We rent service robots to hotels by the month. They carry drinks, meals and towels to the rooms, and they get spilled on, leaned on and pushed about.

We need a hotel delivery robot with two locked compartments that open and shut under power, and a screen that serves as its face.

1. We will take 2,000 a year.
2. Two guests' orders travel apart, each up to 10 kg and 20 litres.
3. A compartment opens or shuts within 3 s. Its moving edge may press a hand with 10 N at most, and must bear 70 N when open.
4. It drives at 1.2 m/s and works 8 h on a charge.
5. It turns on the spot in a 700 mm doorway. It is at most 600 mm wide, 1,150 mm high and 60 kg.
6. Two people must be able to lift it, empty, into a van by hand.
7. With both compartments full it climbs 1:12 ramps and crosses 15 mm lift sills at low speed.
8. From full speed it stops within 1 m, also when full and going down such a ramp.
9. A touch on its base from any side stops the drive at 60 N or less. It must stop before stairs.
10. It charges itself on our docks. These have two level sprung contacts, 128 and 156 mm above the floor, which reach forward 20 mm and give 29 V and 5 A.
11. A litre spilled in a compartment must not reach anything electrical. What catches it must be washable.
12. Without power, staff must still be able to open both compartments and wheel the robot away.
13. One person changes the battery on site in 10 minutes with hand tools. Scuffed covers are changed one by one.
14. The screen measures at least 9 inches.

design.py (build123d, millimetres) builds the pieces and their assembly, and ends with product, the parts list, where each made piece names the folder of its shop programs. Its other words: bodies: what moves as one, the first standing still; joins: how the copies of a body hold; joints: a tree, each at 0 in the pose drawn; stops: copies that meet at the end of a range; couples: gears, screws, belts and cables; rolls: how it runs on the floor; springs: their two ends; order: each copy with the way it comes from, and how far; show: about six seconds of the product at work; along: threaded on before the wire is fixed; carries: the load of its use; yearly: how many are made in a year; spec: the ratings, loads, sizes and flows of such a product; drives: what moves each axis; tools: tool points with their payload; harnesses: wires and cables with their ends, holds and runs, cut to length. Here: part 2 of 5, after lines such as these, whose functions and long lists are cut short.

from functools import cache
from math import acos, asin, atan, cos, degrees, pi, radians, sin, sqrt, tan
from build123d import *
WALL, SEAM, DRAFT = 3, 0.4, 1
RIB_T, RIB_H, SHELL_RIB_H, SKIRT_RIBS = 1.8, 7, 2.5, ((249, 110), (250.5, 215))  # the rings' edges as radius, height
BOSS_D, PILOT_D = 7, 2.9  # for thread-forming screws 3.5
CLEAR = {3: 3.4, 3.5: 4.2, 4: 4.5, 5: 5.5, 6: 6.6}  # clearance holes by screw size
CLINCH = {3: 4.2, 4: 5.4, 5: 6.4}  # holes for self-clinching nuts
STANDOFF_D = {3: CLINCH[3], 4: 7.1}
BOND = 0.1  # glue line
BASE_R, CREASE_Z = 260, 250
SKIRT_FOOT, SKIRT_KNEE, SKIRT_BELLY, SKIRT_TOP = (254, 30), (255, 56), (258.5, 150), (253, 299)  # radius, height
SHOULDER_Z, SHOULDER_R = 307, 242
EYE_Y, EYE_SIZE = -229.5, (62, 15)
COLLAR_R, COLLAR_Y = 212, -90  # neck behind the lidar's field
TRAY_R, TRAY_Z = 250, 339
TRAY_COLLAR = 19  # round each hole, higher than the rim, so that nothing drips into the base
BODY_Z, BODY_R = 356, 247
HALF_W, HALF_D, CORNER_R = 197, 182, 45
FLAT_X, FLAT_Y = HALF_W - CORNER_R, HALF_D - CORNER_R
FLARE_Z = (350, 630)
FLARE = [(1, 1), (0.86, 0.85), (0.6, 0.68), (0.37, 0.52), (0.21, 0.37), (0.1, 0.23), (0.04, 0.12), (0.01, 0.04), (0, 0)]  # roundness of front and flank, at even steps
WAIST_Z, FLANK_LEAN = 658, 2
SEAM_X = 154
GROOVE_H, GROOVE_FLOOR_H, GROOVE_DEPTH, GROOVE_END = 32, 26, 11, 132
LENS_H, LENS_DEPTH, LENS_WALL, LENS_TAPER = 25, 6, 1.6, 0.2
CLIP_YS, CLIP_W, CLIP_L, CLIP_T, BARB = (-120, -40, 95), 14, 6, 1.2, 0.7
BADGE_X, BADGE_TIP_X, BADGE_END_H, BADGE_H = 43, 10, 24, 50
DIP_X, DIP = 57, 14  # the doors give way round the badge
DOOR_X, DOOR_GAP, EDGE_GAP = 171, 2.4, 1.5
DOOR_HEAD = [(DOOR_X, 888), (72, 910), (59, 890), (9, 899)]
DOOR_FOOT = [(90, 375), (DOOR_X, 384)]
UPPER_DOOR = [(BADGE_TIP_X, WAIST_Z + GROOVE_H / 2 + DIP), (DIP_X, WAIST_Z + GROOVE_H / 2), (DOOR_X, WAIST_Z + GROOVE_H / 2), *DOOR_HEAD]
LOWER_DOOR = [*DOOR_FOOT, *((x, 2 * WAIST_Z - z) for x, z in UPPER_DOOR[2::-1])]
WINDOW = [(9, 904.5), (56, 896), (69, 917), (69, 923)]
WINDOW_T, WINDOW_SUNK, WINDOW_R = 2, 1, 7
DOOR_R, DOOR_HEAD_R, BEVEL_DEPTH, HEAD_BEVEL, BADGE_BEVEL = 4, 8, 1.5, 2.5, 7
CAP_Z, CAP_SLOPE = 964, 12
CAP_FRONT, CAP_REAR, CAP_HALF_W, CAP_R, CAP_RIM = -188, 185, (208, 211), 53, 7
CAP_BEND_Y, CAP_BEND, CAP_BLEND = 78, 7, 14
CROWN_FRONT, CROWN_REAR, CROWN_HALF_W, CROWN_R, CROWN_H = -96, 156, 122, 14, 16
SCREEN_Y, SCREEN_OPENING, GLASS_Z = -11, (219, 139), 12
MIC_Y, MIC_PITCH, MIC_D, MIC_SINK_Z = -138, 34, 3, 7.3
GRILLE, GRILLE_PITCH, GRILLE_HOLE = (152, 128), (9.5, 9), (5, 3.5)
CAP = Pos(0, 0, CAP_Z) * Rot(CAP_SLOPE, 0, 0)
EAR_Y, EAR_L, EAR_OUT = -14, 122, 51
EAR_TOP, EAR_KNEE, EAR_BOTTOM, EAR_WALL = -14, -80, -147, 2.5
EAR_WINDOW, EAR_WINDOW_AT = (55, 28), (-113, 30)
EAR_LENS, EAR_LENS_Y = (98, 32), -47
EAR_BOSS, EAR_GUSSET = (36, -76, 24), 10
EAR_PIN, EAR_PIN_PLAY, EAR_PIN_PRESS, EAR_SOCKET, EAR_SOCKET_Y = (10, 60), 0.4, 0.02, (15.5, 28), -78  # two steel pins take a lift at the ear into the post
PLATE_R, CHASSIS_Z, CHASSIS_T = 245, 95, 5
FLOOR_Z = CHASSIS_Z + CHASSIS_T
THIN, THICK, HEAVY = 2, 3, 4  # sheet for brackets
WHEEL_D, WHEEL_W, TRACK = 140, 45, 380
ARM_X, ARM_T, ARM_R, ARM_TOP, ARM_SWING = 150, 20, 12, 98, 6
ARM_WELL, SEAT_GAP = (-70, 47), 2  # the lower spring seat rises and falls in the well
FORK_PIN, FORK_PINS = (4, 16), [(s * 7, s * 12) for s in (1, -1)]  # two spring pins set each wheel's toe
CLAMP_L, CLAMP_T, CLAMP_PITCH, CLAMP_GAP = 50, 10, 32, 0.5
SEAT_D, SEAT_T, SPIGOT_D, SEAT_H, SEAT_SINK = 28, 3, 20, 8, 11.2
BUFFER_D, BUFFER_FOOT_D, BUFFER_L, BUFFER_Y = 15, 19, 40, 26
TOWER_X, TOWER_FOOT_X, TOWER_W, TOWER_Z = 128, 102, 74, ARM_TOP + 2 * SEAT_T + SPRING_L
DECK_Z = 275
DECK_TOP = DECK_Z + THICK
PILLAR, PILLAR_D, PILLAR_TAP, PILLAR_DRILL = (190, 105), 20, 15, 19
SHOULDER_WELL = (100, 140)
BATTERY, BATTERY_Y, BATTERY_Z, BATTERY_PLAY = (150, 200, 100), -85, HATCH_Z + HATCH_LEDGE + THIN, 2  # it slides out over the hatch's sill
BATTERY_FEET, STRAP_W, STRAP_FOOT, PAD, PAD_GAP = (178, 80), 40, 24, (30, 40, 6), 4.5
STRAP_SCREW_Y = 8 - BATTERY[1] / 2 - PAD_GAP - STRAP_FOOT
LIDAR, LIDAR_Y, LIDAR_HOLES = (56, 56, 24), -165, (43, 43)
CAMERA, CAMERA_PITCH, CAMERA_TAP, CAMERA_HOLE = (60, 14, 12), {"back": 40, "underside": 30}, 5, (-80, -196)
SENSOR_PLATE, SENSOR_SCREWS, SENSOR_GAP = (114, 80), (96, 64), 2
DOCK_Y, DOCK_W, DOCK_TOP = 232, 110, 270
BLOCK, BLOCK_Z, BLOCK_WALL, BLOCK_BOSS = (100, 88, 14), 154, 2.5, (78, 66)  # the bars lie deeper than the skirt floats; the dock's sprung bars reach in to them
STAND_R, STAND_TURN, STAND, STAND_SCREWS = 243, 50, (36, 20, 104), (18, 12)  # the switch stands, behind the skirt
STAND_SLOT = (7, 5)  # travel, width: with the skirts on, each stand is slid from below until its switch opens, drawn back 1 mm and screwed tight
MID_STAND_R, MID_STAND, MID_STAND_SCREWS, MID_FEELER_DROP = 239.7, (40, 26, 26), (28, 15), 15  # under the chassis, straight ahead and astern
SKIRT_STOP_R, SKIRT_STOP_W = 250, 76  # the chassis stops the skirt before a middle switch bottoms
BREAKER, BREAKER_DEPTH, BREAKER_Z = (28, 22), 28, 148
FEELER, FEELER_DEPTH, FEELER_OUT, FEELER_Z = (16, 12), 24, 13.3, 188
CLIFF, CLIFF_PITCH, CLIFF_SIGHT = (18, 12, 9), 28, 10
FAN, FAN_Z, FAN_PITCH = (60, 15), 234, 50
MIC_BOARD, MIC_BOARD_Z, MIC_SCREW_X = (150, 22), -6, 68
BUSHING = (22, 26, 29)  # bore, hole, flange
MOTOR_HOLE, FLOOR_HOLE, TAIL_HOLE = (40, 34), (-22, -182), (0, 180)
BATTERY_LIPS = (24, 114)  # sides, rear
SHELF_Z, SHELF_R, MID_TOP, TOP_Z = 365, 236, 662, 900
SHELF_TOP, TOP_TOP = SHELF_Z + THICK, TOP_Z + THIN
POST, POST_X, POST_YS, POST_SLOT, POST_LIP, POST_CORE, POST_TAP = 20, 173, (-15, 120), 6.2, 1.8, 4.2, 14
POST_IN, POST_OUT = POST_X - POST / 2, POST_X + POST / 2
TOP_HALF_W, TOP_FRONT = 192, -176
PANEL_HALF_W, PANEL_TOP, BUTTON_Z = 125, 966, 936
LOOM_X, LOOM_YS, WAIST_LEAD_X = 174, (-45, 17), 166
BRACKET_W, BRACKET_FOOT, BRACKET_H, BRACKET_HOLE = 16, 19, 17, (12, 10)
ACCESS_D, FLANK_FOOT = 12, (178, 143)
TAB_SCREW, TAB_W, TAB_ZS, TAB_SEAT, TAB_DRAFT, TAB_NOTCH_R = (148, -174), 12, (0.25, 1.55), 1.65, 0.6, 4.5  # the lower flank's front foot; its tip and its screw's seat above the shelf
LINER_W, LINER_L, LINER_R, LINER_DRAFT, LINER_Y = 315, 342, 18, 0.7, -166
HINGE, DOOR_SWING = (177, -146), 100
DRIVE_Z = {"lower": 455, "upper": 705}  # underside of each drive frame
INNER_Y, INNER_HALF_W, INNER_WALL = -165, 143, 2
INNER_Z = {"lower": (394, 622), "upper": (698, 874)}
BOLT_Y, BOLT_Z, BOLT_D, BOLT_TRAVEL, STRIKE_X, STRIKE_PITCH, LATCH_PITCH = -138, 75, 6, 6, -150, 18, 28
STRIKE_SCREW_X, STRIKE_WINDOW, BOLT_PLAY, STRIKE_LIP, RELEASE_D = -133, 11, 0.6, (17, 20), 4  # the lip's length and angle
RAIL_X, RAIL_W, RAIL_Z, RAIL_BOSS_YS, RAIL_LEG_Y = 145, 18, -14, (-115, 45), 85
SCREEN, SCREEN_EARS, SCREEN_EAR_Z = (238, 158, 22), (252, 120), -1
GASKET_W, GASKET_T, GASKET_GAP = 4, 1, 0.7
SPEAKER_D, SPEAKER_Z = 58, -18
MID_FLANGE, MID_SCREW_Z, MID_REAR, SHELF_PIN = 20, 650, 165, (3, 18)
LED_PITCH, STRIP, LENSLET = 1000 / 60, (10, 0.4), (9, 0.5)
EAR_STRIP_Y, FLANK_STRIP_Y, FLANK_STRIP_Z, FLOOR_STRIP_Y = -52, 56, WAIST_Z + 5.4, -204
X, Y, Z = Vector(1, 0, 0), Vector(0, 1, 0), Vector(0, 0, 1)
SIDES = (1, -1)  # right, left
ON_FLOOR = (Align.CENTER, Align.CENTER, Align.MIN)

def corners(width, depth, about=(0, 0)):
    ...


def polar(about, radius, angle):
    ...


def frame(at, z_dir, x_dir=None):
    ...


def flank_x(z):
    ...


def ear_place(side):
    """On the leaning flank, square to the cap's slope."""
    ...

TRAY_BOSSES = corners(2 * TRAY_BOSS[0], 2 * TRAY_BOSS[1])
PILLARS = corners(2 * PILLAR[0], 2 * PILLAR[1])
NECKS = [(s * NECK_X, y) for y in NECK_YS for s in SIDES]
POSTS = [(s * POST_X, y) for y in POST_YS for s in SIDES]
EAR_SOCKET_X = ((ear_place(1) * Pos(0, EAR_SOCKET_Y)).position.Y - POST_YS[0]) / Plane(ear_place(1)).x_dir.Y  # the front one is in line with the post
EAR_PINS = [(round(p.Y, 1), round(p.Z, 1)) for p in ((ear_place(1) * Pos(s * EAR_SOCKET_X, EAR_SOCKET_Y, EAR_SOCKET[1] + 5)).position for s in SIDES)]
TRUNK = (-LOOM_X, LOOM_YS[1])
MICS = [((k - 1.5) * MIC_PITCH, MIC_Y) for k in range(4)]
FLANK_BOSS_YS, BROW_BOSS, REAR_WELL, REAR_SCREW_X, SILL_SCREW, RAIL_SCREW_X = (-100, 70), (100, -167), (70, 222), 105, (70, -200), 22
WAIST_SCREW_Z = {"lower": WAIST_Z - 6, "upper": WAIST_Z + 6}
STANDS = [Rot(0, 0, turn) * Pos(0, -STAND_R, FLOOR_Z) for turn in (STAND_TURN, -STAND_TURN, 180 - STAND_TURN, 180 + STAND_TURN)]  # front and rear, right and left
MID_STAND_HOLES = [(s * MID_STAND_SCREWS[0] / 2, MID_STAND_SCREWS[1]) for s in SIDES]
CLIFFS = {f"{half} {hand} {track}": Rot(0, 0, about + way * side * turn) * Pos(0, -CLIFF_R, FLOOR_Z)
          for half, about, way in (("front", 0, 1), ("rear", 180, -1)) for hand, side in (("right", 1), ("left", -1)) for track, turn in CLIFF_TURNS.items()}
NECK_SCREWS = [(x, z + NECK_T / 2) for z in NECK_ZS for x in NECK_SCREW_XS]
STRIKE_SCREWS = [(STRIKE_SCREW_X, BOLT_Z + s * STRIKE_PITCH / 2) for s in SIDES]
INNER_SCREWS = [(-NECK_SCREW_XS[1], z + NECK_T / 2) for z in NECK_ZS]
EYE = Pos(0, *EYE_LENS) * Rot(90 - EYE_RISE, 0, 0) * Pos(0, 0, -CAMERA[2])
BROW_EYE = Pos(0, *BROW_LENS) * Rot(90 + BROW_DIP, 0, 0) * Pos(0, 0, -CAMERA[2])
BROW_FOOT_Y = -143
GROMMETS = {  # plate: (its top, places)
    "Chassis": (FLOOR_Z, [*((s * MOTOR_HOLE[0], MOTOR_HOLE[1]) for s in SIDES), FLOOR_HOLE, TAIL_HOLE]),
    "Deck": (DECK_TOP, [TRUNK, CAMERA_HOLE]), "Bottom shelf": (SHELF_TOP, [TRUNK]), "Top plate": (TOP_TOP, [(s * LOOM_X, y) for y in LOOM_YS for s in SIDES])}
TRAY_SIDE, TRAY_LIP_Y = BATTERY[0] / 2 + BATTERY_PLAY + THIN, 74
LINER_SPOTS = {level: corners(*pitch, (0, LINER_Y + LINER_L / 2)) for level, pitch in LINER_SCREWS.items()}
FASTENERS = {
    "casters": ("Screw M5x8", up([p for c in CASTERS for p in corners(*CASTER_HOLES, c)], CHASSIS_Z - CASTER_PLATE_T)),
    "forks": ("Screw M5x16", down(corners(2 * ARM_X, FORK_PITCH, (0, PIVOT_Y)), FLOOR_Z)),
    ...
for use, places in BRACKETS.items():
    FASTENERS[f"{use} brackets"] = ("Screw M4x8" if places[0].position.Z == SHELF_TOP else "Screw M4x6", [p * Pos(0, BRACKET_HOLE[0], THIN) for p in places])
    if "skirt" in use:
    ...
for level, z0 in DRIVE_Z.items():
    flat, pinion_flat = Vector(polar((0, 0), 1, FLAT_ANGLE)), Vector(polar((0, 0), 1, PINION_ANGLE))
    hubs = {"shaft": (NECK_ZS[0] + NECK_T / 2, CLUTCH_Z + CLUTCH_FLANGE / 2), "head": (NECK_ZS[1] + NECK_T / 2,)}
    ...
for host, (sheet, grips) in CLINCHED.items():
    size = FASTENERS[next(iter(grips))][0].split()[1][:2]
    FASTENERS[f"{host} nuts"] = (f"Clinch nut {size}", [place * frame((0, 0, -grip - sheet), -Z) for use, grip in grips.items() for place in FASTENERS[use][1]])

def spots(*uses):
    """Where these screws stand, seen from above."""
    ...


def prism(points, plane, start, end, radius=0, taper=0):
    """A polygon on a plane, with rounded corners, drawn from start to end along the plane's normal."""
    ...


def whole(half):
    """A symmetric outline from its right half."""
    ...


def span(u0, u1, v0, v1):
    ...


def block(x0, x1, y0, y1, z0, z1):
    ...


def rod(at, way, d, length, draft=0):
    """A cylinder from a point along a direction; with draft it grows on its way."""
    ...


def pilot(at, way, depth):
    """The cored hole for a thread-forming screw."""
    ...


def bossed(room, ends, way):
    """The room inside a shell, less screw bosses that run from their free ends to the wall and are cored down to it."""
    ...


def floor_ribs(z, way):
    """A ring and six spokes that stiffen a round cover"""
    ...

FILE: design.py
def make_shoulder():
    r, z = SKIRT_TOP[0], SKIRT_TOP[1] + 2 * SEAM
    with BuildPart() as part:
        with BuildSketch(Plane.XZ):
            with BuildLine():
                top = Line((0, SHOULDER_Z), (SHOULDER_R, SHOULDER_Z))
                TangentArc(top @ 1, (r - 0.04, z + 2), tangent=(1, 0))
                under = Line((0, SHOULDER_Z - WALL), (SHOULDER_R, SHOULDER_Z - WALL))
                TangentArc(under @ 1, (r - WALL, z), tangent=(1, 0))
                Polyline((r - WALL, z), (r, z), (r - 0.04, z + 2))
                Line(top @ 0, under @ 0)
            make_face()
        revolve()
        add(floor_ribs(SHOULDER_Z - WALL, -1))
        for inset, taper, mode in ((0, 0.6, Mode.ADD), (2.2, -0.6, Mode.SUBTRACT)):
            with BuildSketch(Plane.XY.offset(SHOULDER_Z)) as collar:
                Circle(COLLAR_R - inset)
                split(bisect_by=Plane(origin=(0, COLLAR_Y + inset), z_dir=Y))
                fillet(collar.vertices().group_by(Axis.Y)[0], 16 - inset)
            extrude(amount=TRAY_Z - SHOULDER_Z - 1, taper=taper, mode=mode)
        for x, y in corners(2 * SHOULDER_WELL[0], 2 * SHOULDER_WELL[1]):  # screw wells
            add(rod((x, y, DECK_TOP), Z, 15, SHOULDER_Z - DECK_TOP - 1, 2))
            add(rod((x, y, DECK_TOP + 2), Z, 11, 30, 2), mode=Mode.SUBTRACT)
            add(rod((x, y, DECK_TOP), Z, CLEAR[4], 3), mode=Mode.SUBTRACT)
        with BuildSketch(Plane.XY.offset(SHOULDER_Z)):
            with Locations((0, EYE_Y)):
                RectangleRounded(*EYE_SIZE, 1)
            with Locations((0, LIDAR_Y)):
                Circle(LIDAR[0] / 2)
            with Locations(*NECKS, TRUNK):
                Circle(PILLAR_D / 2 + 3)
        extrude(amount=-WALL, mode=Mode.SUBTRACT)
        back, low = EYE_Y + EYE_SIZE[1] / 2, SHOULDER_Z - WALL  # the leaning camera passes under this bevel
        add(prism([(back - 1, low), (back + 2, low), (back - 1, SHOULDER_Z)], Plane.YZ, -CAMERA[0] / 2 - SEAM, CAMERA[0] / 2 + SEAM), mode=Mode.SUBTRACT)
    return part.part


def make_body_tray():
    """The body's floor; its rim is the ring over the lidar gap, and its lip locates the shells."""
    rim, lip = BODY_Z - SEAM, BODY_R - WALL - 2.5
    with BuildPart() as part:
        with BuildSketch(Plane.XZ) as section:
            Polygon((0, TRAY_Z), (lip + 0.5, TRAY_Z), (lip + 1, rim - 2.5), (TRAY_R - 3.5, rim - 2.5), (TRAY_R - 2.2, TRAY_Z), (TRAY_R, TRAY_Z),
                    (TRAY_R - 1, rim), (lip, rim), (lip - 0.5, rim + 3), (lip - 1.7, rim + 3), (lip - 2.2, TRAY_Z + WALL), (0, TRAY_Z + WALL), align=None)
            fillet(section.vertices().sort_by_distance((TRAY_R, rim))[0], 2)
        revolve()
        add(floor_ribs(TRAY_Z + WALL, 1))
        for x, y in TRAY_BOSSES:
            add(rod((x, y, SHELF_Z), -Z, BOSS_D, SHELF_Z - TRAY_Z - 1, DRAFT))
            add(pilot((x, y, SHELF_Z), -Z, SHELF_Z - TRAY_Z - WALL), mode=Mode.SUBTRACT)
        for x, y in (*NECKS, TRUNK):
            add(rod((x, y, TRAY_Z + WALL), Z, PILLAR_D + 6 + 2 * RIB_T, TRAY_COLLAR, -DRAFT))
            add(rod((x, y, TRAY_Z), Z, PILLAR_D + 6, WALL + TRAY_COLLAR, -DRAFT), mode=Mode.SUBTRACT)
    return part.part


# ======== Body shells

def body_section(z, roundness, depth, wider=0):
    """Front, corner, side and so on round the body, at a depth under its face: a rounded square at 0, a circle at 1."""
    front, side = (share * asin(flat / BODY_R) for share, flat in zip(roundness, (FLAT_X, FLAT_Y)))
    a = (FLAT_X - depth * sin(front), HALF_D + roundness[0] * (sqrt(BODY_R ** 2 - FLAT_X ** 2) - HALF_D) - depth * cos(front))
    b = (HALF_W + wider + roundness[1] * (sqrt(BODY_R ** 2 - FLAT_Y ** 2) - HALF_W) - depth * cos(side), FLAT_Y - wider - depth * sin(side))
    knots = [(a[0], -a[1], front), (b[0], -b[1], pi / 2 - side), (*b, pi / 2 + side), (*a, pi - front)]
    knots += [(-x, -y, heading + pi) for x, y, heading in knots] + [(a[0], -a[1], front + 2 * pi)]
    arcs = []
    for (x0, y0, h0), (x1, y1, h1) in zip(knots, knots[1:]):
        p, q = Vector(x0, y0, z), Vector(x1, y1, z)
        handle = (q - p).length / (3 * cos((h1 - h0) / 4) ** 2)
        arcs.append(Edge.make_bezier(p, p + Vector(cos(h0), sin(h0)) * handle, q - Vector(cos(h1), sin(h1)) * handle, q))
    return Wire(arcs)


def square_section(z, depth):
    with BuildSketch(Plane.XY.offset(z)) as section:
        RectangleRounded(2 * (HALF_W - depth), 2 * (HALF_D - depth), CORNER_R - depth)
    return section.sketch.face()


@cache
def lower_body(depth):
    """All that lies deeper than this under the body's face, below the waist."""
    step = (FLARE_Z[1] - FLARE_Z[0]) / (len(FLARE) - 1)
    sections = [Face(body_section(FLARE_Z[0] + k * step, roundness, depth)) for k, roundness in enumerate(FLARE)]
    with BuildPart() as part:
        loft(sections)
        extrude(sections[-1], WAIST_Z - FLARE_Z[1], dir=Z)
    return part.part


@cache
def upper_body(depth):
    top = CAP_Z + 40
    with BuildPart() as part:
        loft([Face(body_section(z, (0, 0), depth, flank_x(z) - HALF_W)) for z in (WAIST_Z, top)], ruled=True)
    return part.part


def waist_core(outer, inner, mouth, floor, reach=40):
    """A spool whose groove narrows from mouth to floor between two depths under the body's face."""
    levels = [(-reach, outer), (-mouth / 2, outer), (-floor / 2, inner), (floor / 2, inner), (mouth / 2, outer), (reach, outer)]
    with BuildPart() as part:
        loft([square_section(WAIST_Z + z, depth) for z, depth in levels], ruled=True)
    return part.part


def groove(grow):
    """The waist groove on the right flank; grown by a wall, it is the groove's back."""
    end = GROOVE_END + grow
    field = prism([(100, -220), (220, -220), (220, end + 3), (100, end - 9)], Plane.XY, WAIST_Z - 30, WAIST_Z + 30)
    return field - waist_core(-2, GROOVE_DEPTH + grow, GROOVE_H + 1 + 2 * grow, GROOVE_FLOOR_H + 1.5 * grow)


def under_cap():
    """All that lies above the shells' top edge."""
    edge, far = -CAP_RIM - SEAM, 260
    drop = tan(radians(CAP_BEND))
    profile = [(-far, edge), (CAP_BEND_Y - CAP_BLEND, edge), (CAP_BEND_Y + CAP_BLEND, edge - CAP_BLEND * drop), (far, edge - (far - CAP_BEND_Y) * drop), (far, 150), (-far, 150)]
    return CAP * prism(profile, Plane.YZ, -far, far)


def front_field(half):
    return prism(whole(half), Plane.XZ, 120, BASE_R)


def door_field(half):
    """A door's outline, rounder at the head than below."""
    with BuildPart() as part:
        with BuildSketch(Plane.XZ.offset(120)) as outline:
            Polygon(*whole(half), align=None)
            for x, z in whole(half):
                fillet(outline.vertices().sort_by_distance((x, z))[0], DOOR_HEAD_R if z >= DOOR_HEAD[0][1] and abs(x) <= DOOR_X else DOOR_R)
        extrude(amount=BASE_R - 120)
    return part.part


def bevel(edge, radius):
    """What a bevel takes off a door's upper edge, from the right half of that edge as (x, z, width)."""
    top = max(z for _, z, _ in edge) + 3 * radius
    with BuildPart() as part:
        for share in (-0.3, 1.3):
            with BuildSketch(Plane.XZ.offset(HALF_D - BEVEL_DEPTH * (1 - share))) as outline:
                Polygon(*whole([*((x, z - share * width) for x, z, width in edge), (edge[-1][0], top)]), align=None)
                fillet(outline.vertices(), radius)
        loft(ruled=True)
    return part.part


def doorway():
    jamb = DOOR_X + DOOR_GAP
    foot = [(jamb if x == DOOR_X else x, z - EDGE_GAP) for x, z in DOOR_FOOT]
    head = [(jamb, z + DOOR_GAP - SEAM) if x == DOOR_X else (x - 0.7, z + EDGE_GAP) for x, z in DOOR_HEAD]  # the door's corner swings out under it
    return door_field(foot + head)


def strip_lead(leds):
    """Where the lead leaves a straight light strip, from its middle."""
    return leds * LED_PITCH / 2 - 3


def ribbed(body, fields):
    """The room inside a shell, less upright ribs that follow its wall in these fields (x0, x1, y0, y1)"""
    heights = (SHELF_TOP + 25, WAIST_Z - 35) if body is lower_body else (WAIST_Z + 30, TOP_Z - 20)
    return body(WALL) - [block(*field, *heights) - body(WALL + SHELL_RIB_H) for field in fields]


FLANK_RIBS = [(SEAM_X, BASE_R, y, y + RIB_T) for y in (-50, 50, 95)]
REAR_RIBS = [(x - RIB_T / 2, x + RIB_T / 2, FLAT_Y, BASE_R) for x in (-120, -40, 40, 120)]


def clip_slots(side):
    """Through the groove's floor, above (1) or below (-1) the seam"""
    near, far = (WAIST_Z + side * h for h in (LENS_H / 2 - CLIP_T - BARB - SEAM, LENS_H / 2 + 0.1))
    return [block(POST_X, HALF_W, y - CLIP_W / 2 - 1, y + CLIP_W / 2 + 1, min(near, far), max(near, far)) for y in CLIP_YS]


def lower_flank():
    """The right one, as moulded."""
    tip = span(TAB_SCREW[1] - TAB_W / 2, TAB_SCREW[1] + TAB_W / 2, *(SHELF_TOP + z for z in TAB_ZS))
    with BuildPart() as part:
        add(lower_body(0))
        add(block(SEAM_X, BASE_R, -BASE_R, BASE_R, BODY_Z, WAIST_Z - SEAM / 2), mode=Mode.INTERSECT)
        room = bossed(ribbed(lower_body, FLANK_RIBS), [(*FLANK_FOOT, SHELF_TOP + BRACKET_HOLE[1])], X)
        add([room - groove(WALL), groove(0), doorway()], mode=Mode.SUBTRACT)
        add(clip_slots(-1), mode=Mode.SUBTRACT)
        for y in POST_YS:
            add(rod((POST_X, y, WAIST_SCREW_Z["lower"]), X, CLEAR[4], POST), mode=Mode.SUBTRACT)
        add(prism(tip, Plane.YZ, TAB_SCREW[0] - TAB_W / 2, HALF_W, taper=-TAB_DRAFT) & lower_body(WALL / 2))  # the tab that holds the jamb's foot to the shelf
    return part.part


def make_lower_flank_right():
    with BuildPart() as part:
        add(lower_flank())
        add(rod((*TAB_SCREW, SHELF_TOP), Z, CLEAR[4], WALL), mode=Mode.SUBTRACT)  # drilled after moulding
    return part.part


def make_upper_flank_right():
    ear = Plane(ear_place(1))
    with BuildPart() as part:
        add(upper_body(0))
        add(block(SEAM_X, BASE_R, -BASE_R, BASE_R, WAIST_Z + SEAM / 2, CAP_Z + 30), mode=Mode.INTERSECT)
        room = bossed(ribbed(upper_body, FLANK_RIBS), [(TOP_HALF_W, y, TOP_TOP + BRACKET_HOLE[1]) for y in FLANK_BOSS_YS], X)
        add([room - groove(WALL), groove(0), doorway(), under_cap()], mode=Mode.SUBTRACT)
        add(clip_slots(1), mode=Mode.SUBTRACT)
        for side in SIDES:  # wells that reach out to the ear's bosses
            tip = ear.from_local_coords((side * EAR_BOSS[0], *EAR_BOSS[1:]))
            add(rod(tip, -ear.z_dir, 12, EAR_BOSS[2] + 1, 4))
            add(rod(tip - ear.z_dir * 2, -ear.z_dir, 8, EAR_BOSS[2] + 3, 4), mode=Mode.SUBTRACT)
            add(rod(tip + X, -X, CLEAR[3.5], 5), mode=Mode.SUBTRACT)
        add([rod((POST_OUT, *at), X, EAR_PIN[0] + 2, EAR_PIN[1]) for at in EAR_PINS], mode=Mode.SUBTRACT)  # pass the ear's pins
        for y in POST_YS:
            add(rod((POST_X, y, WAIST_SCREW_Z["upper"]), X, CLEAR[4], POST), mode=Mode.SUBTRACT)
        add(rod(ear.from_local_coords((strip_lead(5), EAR_STRIP_Y, 1)), -X, 10, 6), mode=Mode.SUBTRACT)
        with BuildSketch(Plane.YZ.offset(POST_X)), Locations((FLANK_STRIP_Y - strip_lead(7), WAIST_SCREW_Z["upper"])):  # passes the strip's plug
            RectangleRounded(11, 7, 1)
        extrude(amount=POST, mode=Mode.SUBTRACT)
    return part.part


def left_flank(right, level):
    """The right flank's mirror image, with a hole behind the latch: an M3 screw, put through it into the bolt's tail, draws the bolt without power"""
    with BuildPart() as part:
        mirror(right, Plane.YZ)
        add(rod((-POST_OUT, BOLT_Y, DRIVE_Z[level] + BOLT_Z), -X, RELEASE_D, 30), mode=Mode.SUBTRACT)
    return part.part


def make_lower_flank_left():
    return left_flank(make_lower_flank_right(), "lower")


def make_upper_flank_left():
    return left_flank(make_upper_flank_right(), "upper")


def make_rear_shell():
    """Service cover with a window for the buttons"""
    edge = SEAM_X - SEAM
    with BuildPart() as part:
        for body in (lower_body, upper_body):
            add((body(0) & block(-edge, edge, 0, BASE_R, BODY_Z, CAP_Z + 30)) - ribbed(body, REAR_RIBS))
        add(under_cap(), mode=Mode.SUBTRACT)
        add(prism(span(-70, 70, BUTTON_Z - 23, BUTTON_Z + 23), Plane.XZ, -BASE_R, 0, 10), mode=Mode.SUBTRACT)
        for side in SIDES:
            foot = Vector(side * REAR_WELL[0], REAR_WELL[1], SHELF_TOP + BRACKET_HOLE[1])
            add(rod(foot, Y, 13, 30, 2) & lower_body(WALL / 2))
            add(rod(foot + Y * 2, Y, 9, 30, 2), mode=Mode.SUBTRACT)
            add(rod(foot, Y, CLEAR[3], 3), mode=Mode.SUBTRACT)
            add(rod((side * REAR_SCREW_X, HALF_D + 1, BUTTON_Z), -Y, CLEAR[4], 5), mode=Mode.SUBTRACT)
    return part.part


def make_sill():
    edge = SEAM_X - SEAM
    tread = [(x, z - EDGE_GAP) for x, z in reversed(DOOR_FOOT)]
    with BuildPart() as part:
        add(lower_body(0) & front_field([(DOOR_X, BODY_Z), *tread]))
        add(block(-edge, edge, -BASE_R, LINER_Y - 1, BODY_Z - 1, WAIST_Z), mode=Mode.INTERSECT)
        add(lower_body(WALL) & front_field([(DOOR_X, BODY_Z - 2), *((x, z - WALL) for x, z in tread)]), mode=Mode.SUBTRACT)
        for side in SIDES:
            add(rod((side * SILL_SCREW[0], SILL_SCREW[1], SHELF_TOP), Z, 9, 3, DRAFT))
            add(rod((side * SILL_SCREW[0], SILL_SCREW[1], SHELF_TOP), Z, CLEAR[4], 10), mode=Mode.SUBTRACT)
            notch = span(side * (TAB_SCREW[0] - TAB_NOTCH_R), side * DOOR_X, TAB_SCREW[1] - TAB_NOTCH_R, -FLAT_Y)
            add(prism(notch, Plane.XY, SHELF_TOP, WAIST_Z, TAB_NOTCH_R), mode=Mode.SUBTRACT)  # passes the screw of the flank's tab, behind the door
    return part.part


def make_brow():
    edge = SEAM_X - SEAM
    seat = [(x + SEAM, z - SEAM) for x, z in WINDOW[:-1]] + [(WINDOW[-1][0] + SEAM, 930)]
    with BuildPart() as part:
        add(block(-edge, edge, -HALF_D, WALL - HALF_D, 880, 930))
        add([doorway(), under_cap()], mode=Mode.SUBTRACT)
        add(prism(whole(seat), Plane.XZ, HALF_D - WINDOW_SUNK, HALF_D + 1, WINDOW_R), mode=Mode.SUBTRACT)
        sight = prism(whole([(x, z + 0.5) for x, z in WINDOW]), Plane.XZ, 170, HALF_D, 3)
        add(sight & block(-CAMERA[0] / 2 - 2, CAMERA[0] / 2 + 2, -BASE_R, 0, BODY_Z, CAP_Z), mode=Mode.SUBTRACT)  # the camera looks down through here
        for side in SIDES:
            end = (side * BROW_BOSS[0], BROW_BOSS[1], TOP_TOP + BRACKET_HOLE[1])
            add(rod(end, -Y, BOSS_D, HALF_D + BROW_BOSS[1] - 1, DRAFT))
            add(pilot(end, -Y, HALF_D + BROW_BOSS[1] - WALL), mode=Mode.SUBTRACT)
    return part.part


def make_window():
    with BuildPart() as part:
        with BuildSketch() as outline:
            Polygon(*whole(WINDOW), align=None)
            fillet(outline.vertices().sort_by(Axis.Y)[:-2], WINDOW_R)
            fillet(outline.vertices().sort_by(Axis.Y)[-2:], 1)
        extrude(amount=WINDOW_T)
    return part.part


def door_skin(level, body, outline, relief, facet):
    """A leaf cut from the body; relief is the radius about the hinge, below and above, that clears the jamb."""
    low, high = min(z for _, z in outline) - 1, max(z for _, z in outline) + 1
    ends = [(x, INNER_Y - INNER_WALL, DRIVE_Z[level] + z) for x, z in NECK_SCREWS + STRIKE_SCREWS + INNER_SCREWS]
    with BuildPart() as part:
        add(body(0) & door_field(outline))
        add(facet, mode=Mode.SUBTRACT)
        add(bossed(body(WALL), ends, -Y), mode=Mode.SUBTRACT)
        add(rod((*HINGE, low), Z, 2 * relief[0], high - low, degrees(atan((relief[1] - relief[0]) / (high - low)))), mode=Mode.SUBTRACT)
    return part.part


def make_lower_door():
    tip, (x, z) = LOWER_DOOR[-1], LOWER_DOOR[-2]
    return door_skin("lower", lower_body, LOWER_DOOR, (31.9, 31.9), bevel([(*tip, BADGE_BEVEL), (x, z, BADGE_BEVEL), (x + DIP, z + DIP, BADGE_BEVEL)], DOOR_R))


def make_upper_door():
    return door_skin("upper", upper_body, UPPER_DOOR, (31.7, 32.8), bevel([(*corner, HEAD_BEVEL) for corner in reversed(DOOR_HEAD)], DOOR_HEAD_R))


def door_panel(level, body):
    """The tray whose rim is bonded to a door's back, so that the two make a box"""
    low, high = INNER_Z[level]
    with BuildPart() as part:
        for inset, mode in ((0, Mode.ADD), (INNER_WALL, Mode.SUBTRACT)):
            add(prism(span(inset - INNER_HALF_W - 3, INNER_HALF_W + 3 - inset, low + inset - 3, high + 3 - inset), Plane.XZ, 86 - INNER_Y, inset - INNER_Y, 15 - inset, 2), mode=mode)
        add(body(WALL + BOND), mode=Mode.INTERSECT)
        with BuildSketch(Plane.XZ.offset(-INNER_Y)):
            with Locations([(x, DRIVE_Z[level] + z) for x, z in NECK_SCREWS + STRIKE_SCREWS + INNER_SCREWS]):
                Circle(CLEAR[3.5] / 2)
        extrude(amount=INNER_WALL, mode=Mode.SUBTRACT)
    return part.part


def make_lower_door_panel():
    return door_panel("lower", lower_body)


def make_upper_door_panel():
    return door_panel("upper", upper_body)


# ======== Waist

def make_waist_rail():
    """The groove's floor between the doors, with lips that frame lenses and badge."""
    half = [(x, z - WAIST_Z) for x, z in UPPER_DOOR[:2]]
    back = [*((x, h + 4) for x, h in half), (DOOR_X + DOOR_GAP - SEAM, GROOVE_H / 2 + 4)]
    lip = [*half, (FLAT_X - 2, GROOVE_H / 2)]
    floor = HALF_D - GROOVE_DEPTH
    with BuildPart() as part:
        extrude(square_section(WAIST_Z, GROOVE_DEPTH), 40, both=True)
        extrude(square_section(WAIST_Z, GROOVE_DEPTH + WALL), 40, both=True, mode=Mode.SUBTRACT)
        add(front_field([(x, WAIST_Z - h) for x, h in back] + [(x, WAIST_Z + h) for x, h in reversed(back)]), mode=Mode.INTERSECT)
        for side in SIDES:
            line = [(-x, h) for x, h in reversed(lip)] + lip
            ribbon = [(x, WAIST_Z + side * (h - 1)) for x, h in line] + [(x, WAIST_Z + side * (h + 1)) for x, h in reversed(line)]
            add(prism(ribbon, Plane.XZ, floor, HALF_D - WALL - 1, taper=2))
            add(rod((side * RAIL_SCREW_X, -floor, WAIST_SCREW_Z["lower"]), Y, CLEAR[4], WALL), mode=Mode.SUBTRACT)
        with BuildSketch(Plane.XZ.offset(floor)), Locations([(side * WAIST_LEAD_X, WAIST_Z) for side in SIDES]):  # pass the strips' plugs
            RectangleRounded(7, 11, 1)
        extrude(amount=-15, mode=Mode.SUBTRACT)
    return part.part


def lens_ring():
    """The diffuser's channel section, all round the waist."""
    with BuildPart() as part:
        for inset, mode in ((0, Mode.ADD), (LENS_WALL, Mode.SUBTRACT)):
            levels = [(-LENS_H / 2, GROOVE_DEPTH + 1), (LENS_TAPER - LENS_H / 2, GROOVE_DEPTH - LENS_DEPTH + inset)]
            levels = [(z + inset, depth) for z, depth in levels]
            loft([square_section(WAIST_Z + z, depth) for z, depth in levels + [(-z, depth) for z, depth in reversed(levels)]], ruled=True, mode=mode)
        extrude(square_section(WAIST_Z, GROOVE_DEPTH), LENS_H, both=True, mode=Mode.SUBTRACT)
    return part.part


def waist_lamps(depth):
    """Eight places right of the badge, at a depth under the body's face; the last lies round the corner."""
    turn = degrees((LED_PITCH - 4) / (CORNER_R - GROOVE_DEPTH)) - 90
    return [*(frame((FLAT_X - 4 - k * LED_PITCH, depth - HALF_D, WAIST_Z), -Y, Z) for k in range(7)),
            frame((*polar((FLAT_X, -FLAT_Y), CORNER_R - depth, turn), WAIST_Z), polar((0, 0), 1, turn), Z)]


def make_front_lens():
    with BuildPart() as part:
        add(lens_ring())
        add(block(BADGE_X + SEAM, DOOR_X + DOOR_GAP - SEAM, -BASE_R, 0, BODY_Z, CAP_Z), mode=Mode.INTERSECT)
        with Locations(*waist_lamps(GROOVE_DEPTH - LENS_DEPTH)):  # a bright spot over each lamp
            Cone(LENSLET[0] / 2, LENSLET[0] / 2 - 2 * LENSLET[1], 2 * LENSLET[1])
    return part.part


def make_flank_lens():
    with BuildPart() as part:
        add(lens_ring())
        add(block(DOOR_X + DOOR_GAP, BASE_R, -BASE_R, GROOVE_END - 1, BODY_Z, CAP_Z), mode=Mode.INTERSECT)
        floor, ledge, edge, slope = HALF_W - GROOVE_DEPTH, WALL + 0.2, LENS_H / 2, LENS_TAPER / (LENS_DEPTH + 1)
        clip = [(0, edge - slope), (ledge, edge + (ledge - 1) * slope), (ledge, edge + BARB), (ledge + 0.9, edge + BARB - 0.05),
                (CLIP_L, edge - 0.2), (CLIP_L, edge - CLIP_T + 0.2), (0, edge - CLIP_T)]
        for y in CLIP_YS:  # clips; a blade beside the lens frees them, and bares the flanks' screws
            taper = prism([(floor - depth, y + w) for w, depth in whole([(CLIP_W / 2, 0), (CLIP_W / 2 - 3, CLIP_L)])], Plane.XY, BODY_Z, CAP_Z)
            add([prism([(floor - depth, WAIST_Z + side * h) for depth, h in clip], Plane.XZ, -BASE_R, BASE_R) & taper for side in SIDES])
    return part.part


def make_badge():
    with BuildPart() as part:
        for inset, mode in ((0, Mode.ADD), (2, Mode.SUBTRACT)):
            with BuildSketch():
                Polygon(*whole([(BADGE_TIP_X, inset - BADGE_H / 2), (BADGE_X - inset, inset - BADGE_END_H / 2),
                                (BADGE_X - inset, BADGE_END_H / 2 - inset), (BADGE_TIP_X, BADGE_H / 2 - inset)]), align=None)
            extrude(amount=LENS_DEPTH + 0.5 - inset, taper=3, mode=mode)
    return part.part


# ======== Ears

def ear_form(inset):
    """The ear's hood at a depth under its face."""
    slope = atan(EAR_OUT / (EAR_TOP - EAR_KNEE))
    toe = EAR_TOP - inset / sin(slope)
    out, half = EAR_OUT - inset, EAR_L / 2 - inset
    with BuildPart() as part:
        with BuildSketch(Plane.YZ) as profile:
            Polygon((EAR_BOTTOM + inset, 0), (toe, 0), (toe - out / tan(slope), out), (EAR_BOTTOM + inset + 2, out), align=None)
            fillet(profile.vertices().group_by(Axis.Y)[-1], 14 - inset)
        extrude(amount=half, both=True)
        add(prism(whole([(half, 0), (half - 4, EAR_OUT + 1)]), Plane.XZ, 0, -EAR_BOTTOM + 5), mode=Mode.INTERSECT)
    return part.part


def ear_lens_field(grow):
    x, y = EAR_LENS[0] / 2 + grow, EAR_LENS[1] / 2 + grow
    return prism(span(-x, x, EAR_LENS_Y - y, EAR_LENS_Y + y), Plane.XY, 1, EAR_OUT, taper=DRAFT)


def ear_gussets():
    """They brace the bosses above and below"""
    x, y, z = EAR_BOSS
    with BuildPart() as part:
        for at, way in corners(2 * x, 2):
            for height, thick, reach in ((z + 1, RIB_T - 0.6, BOSS_D / 2 + 1), (EAR_OUT, RIB_T, EAR_GUSSET)):
                with BuildSketch(Plane.XY.offset(height)), Locations((at, y + way * (reach + PILOT_D) / 2)):
                    Rectangle(thick, reach - PILOT_D)
            loft(ruled=True)
    return part.part


def ear_sockets():
    """For the two pins, tied to each other and to the bosses by a rib"""
    (d, mouth), (x, y, _) = EAR_SOCKET, EAR_BOSS
    with BuildPart() as part:
        add(prism(span(PILOT_D - x, x - PILOT_D, y - RIB_T / 3, y + RIB_T / 3), Plane.XY, mouth + 1, EAR_OUT, taper=-DRAFT))
        for at in ((side * EAR_SOCKET_X, EAR_SOCKET_Y) for side in SIDES):
            add(rod((*at, mouth), Z, d, EAR_OUT - mouth, 0.6))
            add(rod((*at, mouth), Z, EAR_PIN[0] + 2 * EAR_PIN_PLAY, EAR_OUT - mouth, -0.6), mode=Mode.SUBTRACT)
            add(rod((*at, mouth + 1), -Z, EAR_PIN[0], 1, 45), mode=Mode.SUBTRACT)
    return part.part


def ear_hood():
    """The ear before its two side cores open the windows."""
    with BuildPart() as part:
        add(ear_form(0))
        fillet([e for e in part.edges() if abs(e.center().X) > EAR_L / 3 and e.center().Z > 1], 3)
        add(bossed(ear_form(EAR_WALL), [(s * EAR_BOSS[0], *EAR_BOSS[1:]) for s in SIDES], Z) - ear_gussets() - ear_sockets(), mode=Mode.SUBTRACT)
        add(prism(whole([(EAR_L / 2 - 8, -1), (EAR_L / 2 - 12, EAR_OUT - 16)]), Plane.XZ, -EAR_BOTTOM - 10, -EAR_BOTTOM + 1), mode=Mode.SUBTRACT)
        add(ear_lens_field(0), mode=Mode.SUBTRACT)
    return part.part


def ear_window(side, reach=EAR_L):
    (y, z), (length, height) = EAR_WINDOW_AT, EAR_WINDOW
    return prism(span(y - length / 2, y + length / 2, z - height / 2, z + height / 2), Plane.YZ, side * (EAR_L / 2 - 7), side * reach, 7)


def make_ear():
    with BuildPart() as part:
        add(ear_hood())
        add([ear_window(side) for side in SIDES], mode=Mode.SUBTRACT)
    return part.part


def make_ear_lens():
    """A plug that fills the opening, on a flange that is glued behind it."""
    with BuildPart() as part:
        for outer, inner, grow, mode in ((0, EAR_WALL + 1, -0.15, Mode.ADD), (EAR_WALL, EAR_WALL + 1.5, 2, Mode.ADD), (EAR_WALL - 0.5, EAR_WALL + 3, -2, Mode.SUBTRACT)):
            add((ear_form(outer) & ear_lens_field(grow)) - ear_form(inner), mode=mode)
    return part.part


def make_ear_insert():
    """The blue plate that glows inside the loop."""
    with BuildPart() as part:
        with BuildSketch():
            RectangleRounded(EAR_L - 15, 44, 2)
        extrude(amount=3)
    return part.part


# ======== Cap

def cap_ring(front, rear, half_w, radius, z):
    """A rounded outline at one height, whose rear part bends down."""
    def at(x, y):
        return Vector(x, y, z - max(y - CAP_BEND_Y, 0) * tan(radians(CAP_BEND)))
    narrow, wide = half_w
    edges = [Edge.make_line(at(radius - w, y), at(w - radius, y)) for w, y in ((narrow, front), (wide, rear))]
    for s in SIDES:
        fore, aft = CAP_BEND_Y - CAP_BLEND, CAP_BEND_Y + CAP_BLEND
        edges += [Edge.make_bezier(at(s * (narrow - radius), front), at(s * narrow, front), at(s * narrow, front + radius), weights=[1, sqrt(0.5), 1]),
                  Edge.make_bezier(at(s * narrow, front + radius), at(s * narrow, front + radius + 40), at(s * wide, fore - 40), at(s * wide, fore)),
                  Edge.make_bezier(at(s * wide, fore), at(s * wide, CAP_BEND_Y), at(s * wide, aft)),
                  Edge.make_line(at(s * wide, aft), at(s * wide, rear - radius)),
                  Edge.make_bezier(at(s * wide, rear - radius), at(s * wide, rear), at(s * (wide - radius), rear), weights=[1, sqrt(0.5), 1])]
    return edges


def cap_form(inset):
    """The hipped roof at a depth under its face, on a skirt that the rim's edge trims."""
    def rim(z, grow):
        return cap_ring(CAP_FRONT + inset - grow, CAP_REAR - inset + grow, [w - inset + grow for w in CAP_HALF_W], CAP_R - inset + grow, z)
    rings = [rim(-3 * CAP_RIM - inset, 0.7), rim(-inset * 0.8, 0), cap_ring(CROWN_FRONT, CROWN_REAR - inset / 3, (CROWN_HALF_W, CROWN_HALF_W), CROWN_R, CROWN_H - inset)]
    faces = [Face.make_surface_from_curves(a, b) for low, high in zip(rings, rings[1:]) for a, b in zip(low, high)]
    faces += [Face.make_surface_from_curves(a, b) for ring in (rings[0], rings[-1]) for a, b in zip(ring[2:7], ring[7:])]
    with BuildPart() as part:
        add(Solid(Shell(faces)).fix(), clean=False)
        for ring, radius in ((rings[2], 30), (rings[1], 2.5)) if not inset else ():
            fillet([part.edges().sort_by(lambda e: (e @ 0.5 - edge @ 0.5).length)[0] for edge in ring], radius)
    return part.part

def make_cap():
    ends = [(x, y, SCREEN_EAR_Z) for x, y in corners(*SCREEN_EARS, (0, SCREEN_Y))]
    ends += [(s * RAIL_X, y, RAIL_Z) for s in SIDES for y in RAIL_BOSS_YS] + [(s * MIC_SCREW_X, MIC_Y, MIC_BOARD_Z) for s in SIDES]
    with BuildPart() as room:
        add(bossed(cap_form(WALL), ends, Z))
        with BuildSketch(Plane.XY.offset(GLASS_Z + GASKET_GAP)), Locations((0, SCREEN_Y)):  # the glass presses its gasket against this frame
            RectangleRounded(*(size + 2 * GASKET_W + 2 for size in SCREEN_OPENING), GASKET_W + 3)
        extrude(amount=WALL, mode=Mode.SUBTRACT)
        for x, y in MICS:  # sound tubes
            add(rod((x, y, MIC_BOARD_Z), Z, BOSS_D - 0.5, 20, DRAFT), mode=Mode.SUBTRACT)
        for side in SIDES:  # speaker rings
            at = (side * GRILLE[0], GRILLE[1], SPEAKER_Z)
            add(rod(at, Z, SPEAKER_D + 6, 35, DRAFT) - rod(at, Z, SPEAKER_D + 3, 35, -0.6), mode=Mode.SUBTRACT)
    with BuildPart() as part:
        add(cap_form(0))
        add(CAP.inverse() * Pos(0, 0, SEAM) * under_cap() + prism(span(-190, 190, -165, 168), Plane.XY, -50, 0, 30), mode=Mode.INTERSECT)
        add(room.part, mode=Mode.SUBTRACT)
        with BuildSketch(Plane.XY.offset(CROWN_H + 1)), Locations((0, SCREEN_Y)):
            RectangleRounded(SCREEN_OPENING[0] + 2, SCREEN_OPENING[1] + 2, 3)
        extrude(amount=-7, taper=12, mode=Mode.SUBTRACT)
        with BuildSketch(Plane.XY.offset(CROWN_H)):
            with Locations([(s * GRILLE[0], GRILLE[1]) for s in SIDES]), GridLocations(*GRILLE_PITCH, 5, 5):
                SlotOverall(*GRILLE_HOLE, rotation=90)
        extrude(amount=SPEAKER_Z - CROWN_H, mode=Mode.SUBTRACT)
        add([rod((x, y, MIC_BOARD_Z - 1), Z, MIC_D, 20, 1.5) for x, y in MICS], mode=Mode.SUBTRACT)
        add([rod((x, y, MIC_SINK_Z), Z, MIC_D, 4, 45) for x, y in MICS], mode=Mode.SUBTRACT)
        notch = WINDOW[-1][0] + SEAM
        add(prism(whole([(notch + 1, -2 * CAP_RIM), (notch, -1.4)]), Plane.XZ, -CAP_FRONT - 8, -CAP_FRONT + 2), mode=Mode.SUBTRACT)
    return part.part


# ======== Sheet metal

def folded(line, t, plane):
    """The section of a bent strip about its middle line, with an inside radius of one thickness."""
    points = [Vector(p) for p in line]
    normals = [Z.cross(b - a).normalized() for a, b in zip(points, points[1:])]
    mitres = [normals[0], *((m + n) / (1 + m.dot(n)) for m, n in zip(normals, normals[1:])), normals[-1]]
    left, right = ([p + m * (s * t / 2) for p, m in zip(points, mitres)] for s in SIDES)
    with BuildSketch(plane) as section:
        Polygon(*right, *reversed(left), align=None)
        for k in range(1, len(points) - 1):
            inner, outer = (left, right) if normals[k - 1].cross(normals[k]).Z > 0 else (right, left)
            for corner, radius in ((inner[k], t), (outer[k], 2 * t)):
                fillet(section.vertices().sort_by_distance(corner)[0], radius)
    return section.sketch


def holes(*rows):
    """A sketch of round holes, from rows of (diameter, places)."""
    with BuildSketch() as sketch:
        for d, places in rows:
            with Locations(*places):
                Circle(d / 2)
    return sketch.sketch


def make_chassis():
    with BuildSketch() as skirt_stops:
        Circle(SKIRT_STOP_R)
        Rectangle(SKIRT_STOP_W, 2 * BASE_R, mode=Mode.INTERSECT)
    with BuildPart() as part:
        with BuildSketch() as plan:
            Circle(PLATE_R)
            inner, outer, reach = (TRACK - WHEEL_W) / 2 - 4, (TRACK + WHEEL_W) / 2 + 5, WHEEL_D / 2 + 7
            edge = ARM_X - SEAT_D / 2 - SEAT_GAP
            for s in SIDES:
                well = [(outer, -reach), (outer, reach), (inner, reach), (inner, ARM_WELL[1]), (edge, ARM_WELL[1]), (edge, ARM_WELL[0]), (inner, ARM_WELL[0]), (inner, -reach)]
                Polygon(*[(s * x, y) for x, y in well][::s], align=None, mode=Mode.SUBTRACT)
            fillet([v for v in plan.vertices() if abs(v.X) < outer + 1], 3)
            add(skirt_stops.sketch)
            fillet([v for v in plan.vertices() if abs(v.X) < SKIRT_STOP_W], 2)
            add(holes((5, spots("casters", "towers")), (CLEAR[5], spots("forks")), (FORK_PIN[0], spots("fork pins")), (CLEAR[6], PILLARS), (STANDOFF_D[3], spots("power standoffs")),
                      (STANDOFF_D[4], spots("driver standoffs", "battery standoffs")), (3, spots("cliff sensors")), (CLIFF_SIGHT, [(p.position.X, p.position.Y) for p in CLIFFS.values()]),
                      (4, spots("dock bracket", "middle stands", "front skirt foot mounts", "rear skirt foot mounts")),
                      (BUSHING[1], GROMMETS["Chassis"][1])), mode=Mode.SUBTRACT)
            with Locations([stand * Pos(s * STAND_SCREWS[0] / 2, STAND_SCREWS[1], -FLOOR_Z) for stand in STANDS for s in SIDES]):
                SlotCenterToCenter(*STAND_SLOT, rotation=90, mode=Mode.SUBTRACT)
        extrude(amount=CHASSIS_T)
    return part.part


def make_switch_stand():
    """Holds a bumper switch behind the skirt; the left rear one also takes the main switch."""
    width, foot, height = STAND
    with BuildPart() as part:
        extrude(folded([(foot, THIN / 2), (THIN / 2, THIN / 2), (THIN / 2, height)], THIN, Plane.YZ), width / 2, both=True)
        fillet(part.edges().filter_by(Axis.Y).group_by(Axis.Z)[-1], 4)
        with BuildSketch(Plane.XZ):
            for z, (tall, wide) in ((BREAKER_Z, BREAKER), (FEELER_Z, FEELER)):
                with Locations((0, z - FLOOR_Z)):
                    Rectangle(wide + 0.3, tall + 0.3)
        extrude(amount=-THIN, mode=Mode.SUBTRACT)
        extrude(holes((CLINCH[4], [(s * STAND_SCREWS[0] / 2, STAND_SCREWS[1]) for s in SIDES])), THIN, mode=Mode.SUBTRACT)
    return part.part


def make_middle_stand():
    """Hangs under the chassis and holds the bumper switch behind the middle of a skirt half"""
    width, foot, height = MID_STAND
    with BuildPart() as part:
        extrude(folded([(foot, THIN / 2), (THIN / 2, THIN / 2), (THIN / 2, height)], THIN, Plane.YZ), width / 2, both=True)
        fillet(part.edges().filter_by(Axis.Y).group_by(Axis.Z)[-1], 4)
        with BuildSketch(Plane.XZ), Locations((0, MID_FEELER_DROP)):
            Rectangle(FEELER[0] + 0.3, FEELER[1] + 0.3)
        extrude(amount=-THIN, mode=Mode.SUBTRACT)
        with BuildSketch(), Locations(*MID_STAND_HOLES):
            SlotCenterToCenter(STAND_SLOT[0], CLEAR[4], rotation=90)
        extrude(amount=THIN, mode=Mode.SUBTRACT)
    return part.part


def make_spring_tower():
    """About the spring's axis; right and left are alike, with a hole for the buffer at each end."""
    foot, web, top = TOWER_FOOT_X - ARM_X, TOWER_X + HEAVY / 2 - ARM_X, TOWER_Z - FLOOR_Z + HEAVY / 2
    with BuildPart() as part:
        extrude(folded([(foot, HEAVY / 2), (web, HEAVY / 2), (web, top), (SEAT_D / 2 + 1, top)], HEAVY, Plane.XZ), TOWER_W / 2, both=True)
        fillet([e for e in part.edges().filter_by(Axis.Z) if e.length < HEAVY + 0.1], 4)
        extrude(holes((5, [(0, 0)]), (CLEAR[5], [(0, BUFFER_Y), (0, -BUFFER_Y), *((x - ARM_X, y) for x, y in spots("towers") if x > 0)])), top + HEAVY, mode=Mode.SUBTRACT)
    return part.part


def make_axle_clamp():
    with BuildPart() as part:
        with BuildSketch():
            RectangleRounded(ARM_T, CLAMP_L, 3)
            add(holes((CLEAR[6], [(0, s * CLAMP_PITCH / 2) for s in SIDES])), mode=Mode.SUBTRACT)
        extrude(amount=CLAMP_T)
    return part.part


def make_battery_tray():
    """Its top lies at z = 0; side lips guide the pack, and the strap hooks into the rear one."""
    half, side, end = BATTERY[0] / 2 - THIN, TRAY_SIDE - THIN / 2, (BATTERY[1] + THIN) / 2
    with BuildPart() as part:
        with BuildSketch():
            RectangleRounded(2 * half, BATTERY[1] - 4 * THIN, 2)
            RectangleRounded(BATTERY_FEET[0] + 14, BATTERY_FEET[1] + 14, 3)
            with Locations((0, STRAP_SCREW_Y + 10)):
                RectangleRounded(STRAP_W, 40, 3)
        extrude(amount=-THIN)
        extrude(folded([(0, -THIN / 2), (end, -THIN / 2), (end, BATTERY_LIPS[1] - THIN)], THIN, Plane.YZ), MOTOR_HOLE[0] + 10, both=True)
        for way in SIDES:
            extrude(folded(whole([(side, BATTERY_LIPS[0] - THIN), (side, -THIN / 2)]), THIN, Plane.XZ.offset(way * TRAY_LIP_Y)), 18, both=True)
        extrude(holes((CLEAR[4], corners(*BATTERY_FEET)), (CLINCH[5], [(0, STRAP_SCREW_Y)])), -THIN, mode=Mode.SUBTRACT)
        slot = BATTERY[2] + PAD_GAP + THICK
        add(block(-STRAP_W / 2 - 0.5, STRAP_W / 2 + 0.5, end - THIN, end + THIN, slot - THICK - 1, slot), mode=Mode.SUBTRACT)
    return part.part


def make_battery_strap():
    """Presses the pack down and back through two foam pads; its one screw lies just inside the hatch."""
    front, top = -BATTERY[1] / 2 - PAD_GAP, BATTERY[2] + PAD_GAP + THICK / 2
    line = [(front - STRAP_FOOT, THICK / 2), (front - THICK / 2, THICK / 2), (front - THICK / 2, top), (BATTERY[1] / 2 + 8, top)]
    with BuildPart() as part:
        extrude(folded(line, THICK, Plane.YZ), STRAP_W / 2, both=True)
        extrude(holes((CLEAR[5], [(0, STRAP_SCREW_Y)])), THICK, mode=Mode.SUBTRACT)
    return part.part


def make_battery_pad():
    with BuildPart() as part:
        Box(*PAD, align=ON_FLOOR)
    return part.part


def make_dock_bracket():
    """Carries the contact block and the fan; its origin is under its outer face."""
    with BuildPart() as part:
        extrude(folded([(-20, THIN / 2), (-THIN / 2, THIN / 2), (-THIN / 2, DOCK_TOP - FLOOR_Z)], THIN, Plane.YZ), DOCK_W / 2, both=True)
        fillet(part.edges().filter_by(Axis.Y).group_by(Axis.Z)[-1], 8)
        with BuildSketch(Plane.XZ):
            with Locations((0, BLOCK_Z - FLOOR_Z)):
                RectangleRounded(BLOCK_BOSS[0] - 14, BLOCK[1] - 10, 5)
            add(holes((CLEAR[3.5], corners(*BLOCK_BOSS, (0, BLOCK_Z - FLOOR_Z))), (FAN[0] - 4, [(0, FAN_Z - FLOOR_Z)]), (CLINCH[4], corners(FAN_PITCH, FAN_PITCH, (0, FAN_Z - FLOOR_Z)))))
        extrude(amount=THIN, mode=Mode.SUBTRACT)
        extrude(holes((CLEAR[4], [(x, y - DOCK_Y) for x, y in spots("dock bracket")])), THIN, mode=Mode.SUBTRACT)
    return part.part


def make_deck():
    with BuildPart() as part:
        with BuildSketch():
            Circle(PLATE_R)
            add(holes((CLEAR[6], PILLARS + NECKS), (BUSHING[1], GROMMETS["Deck"][1]), (CLINCH[4], spots("Deck-1 nuts"))), mode=Mode.SUBTRACT)
            for y, width, depth in ((LIDAR_Y, *LIDAR[:2]), (EYE_Y, CAMERA[0], 3 * CAMERA[1] + 2)):
                with Locations((0, y)):
                    RectangleRounded(width + 2 * SENSOR_GAP, depth + 2 * SENSOR_GAP, 4, mode=Mode.SUBTRACT)
        extrude(amount=THICK)
    return part.part


def tab_line(place, through, way, z, beyond):
    """Root and tip, as (y, z), of a tab that rises from the level z through a point of a camera's frame and runs on beyond it."""
    at = (place * Pos(through)).position
    along = (place * Pos(way)).position - place.position
    return [(p.Y, p.Z) for p in (at - along * (at.Z - z) / along.Z, at + along * beyond)]


def make_sensor_plate():
    """Hangs under the deck, so that lidar and camera come out downward; its tab aims the camera."""
    level = DECK_Z - THICK / 2
    tab = tab_line(EYE, (0, -(CAMERA[1] + THICK) / 2, CAMERA[2] / 2), Z, level, CAMERA[2] / 2)
    with BuildPart() as part:
        with BuildSketch(Plane.XY.offset(DECK_Z)), Locations((0, LIDAR_Y)):
            RectangleRounded(*SENSOR_PLATE, 5)
        extrude(amount=-THICK)
        extrude(folded([(LIDAR_Y, level), *tab], THICK, Plane.YZ), CAMERA_PITCH["underside"] / 2 + 8, both=True)
        extrude(Pos(0, 0, DECK_Z) * holes((CLEAR[4], spots("sensor plate")), (CLEAR[3], spots("lidar")), (18, [(0, LIDAR_Y)])), -THICK, mode=Mode.SUBTRACT)
        add([place * rod((0, 0, 0), -Z, CLEAR[3], THICK) for place in FASTENERS["base camera"][1]], mode=Mode.SUBTRACT)
    return part.part


def make_camera_bracket():
    """Leans the brow's camera toward the floor."""
    level = TOP_TOP + THIN / 2
    tab = tab_line(BROW_EYE, (0, 0, -THIN / 2), Y, level, 5)
    with BuildPart() as part:
        extrude(folded([(BROW_FOOT_Y + 7, level), *tab], THIN, Plane.YZ), CAMERA_PITCH["back"] / 2 + 6, both=True)
        for use, size in (("brow camera", 3), ("camera bracket", 4)):
            add([place * rod((0, 0, 0), -Z, CLEAR[size], THIN) for place in FASTENERS[use][1]], mode=Mode.SUBTRACT)
    return part.part


def make_bottom_shelf():
    with BuildPart() as part:
        with BuildSketch():
            Circle(SHELF_R)
            add(holes((CLEAR[6], NECKS), (CLEAR[5], POSTS), (CLEAR[3.5], TRAY_BOSSES), (BUSHING[1], [TRUNK]), (CLINCH[4], spots("Bottom shelf-1 nuts"))), mode=Mode.SUBTRACT)
        extrude(amount=THICK)
    return part.part


def make_middle_shelf():
    """Its top lies at z = 0; the side flanges go to the posts, the front one carries the waist rail."""
    side, front, inner = POST_IN - THIN / 2, GROOVE_DEPTH + WALL + THIN / 2 - HALF_D, POST_IN - 3 * THIN
    with BuildPart() as part:
        add(prism(span(-inner, inner, front + 5, MID_REAR), Plane.XY, -THIN, 0, 3))
        extrude(folded(whole([(side, -MID_FLANGE), (side, -THIN / 2)]), THIN, Plane.XZ), FLAT_Y, both=True)
        extrude(folded([(front, 3 - MID_FLANGE), (front, -THIN / 2), (0, -THIN / 2)], THIN, Plane.YZ), FLAT_X - 4, both=True)
        extrude(holes((CLINCH[4], LINER_SPOTS["upper"]), (ACCESS_D, LINER_SPOTS["lower"])), -THIN, mode=Mode.SUBTRACT)
        add([rod((-POST_X, y, MID_SCREW_Z - MID_TOP), X, CLEAR[4], 2 * POST_X) for y in POST_YS], mode=Mode.SUBTRACT)
        add([rod((s * RAIL_SCREW_X, front - THIN, WAIST_SCREW_Z["lower"] - MID_TOP), Y, CLINCH[4], 2 * THIN) for s in SIDES], mode=Mode.SUBTRACT)
    return part.part
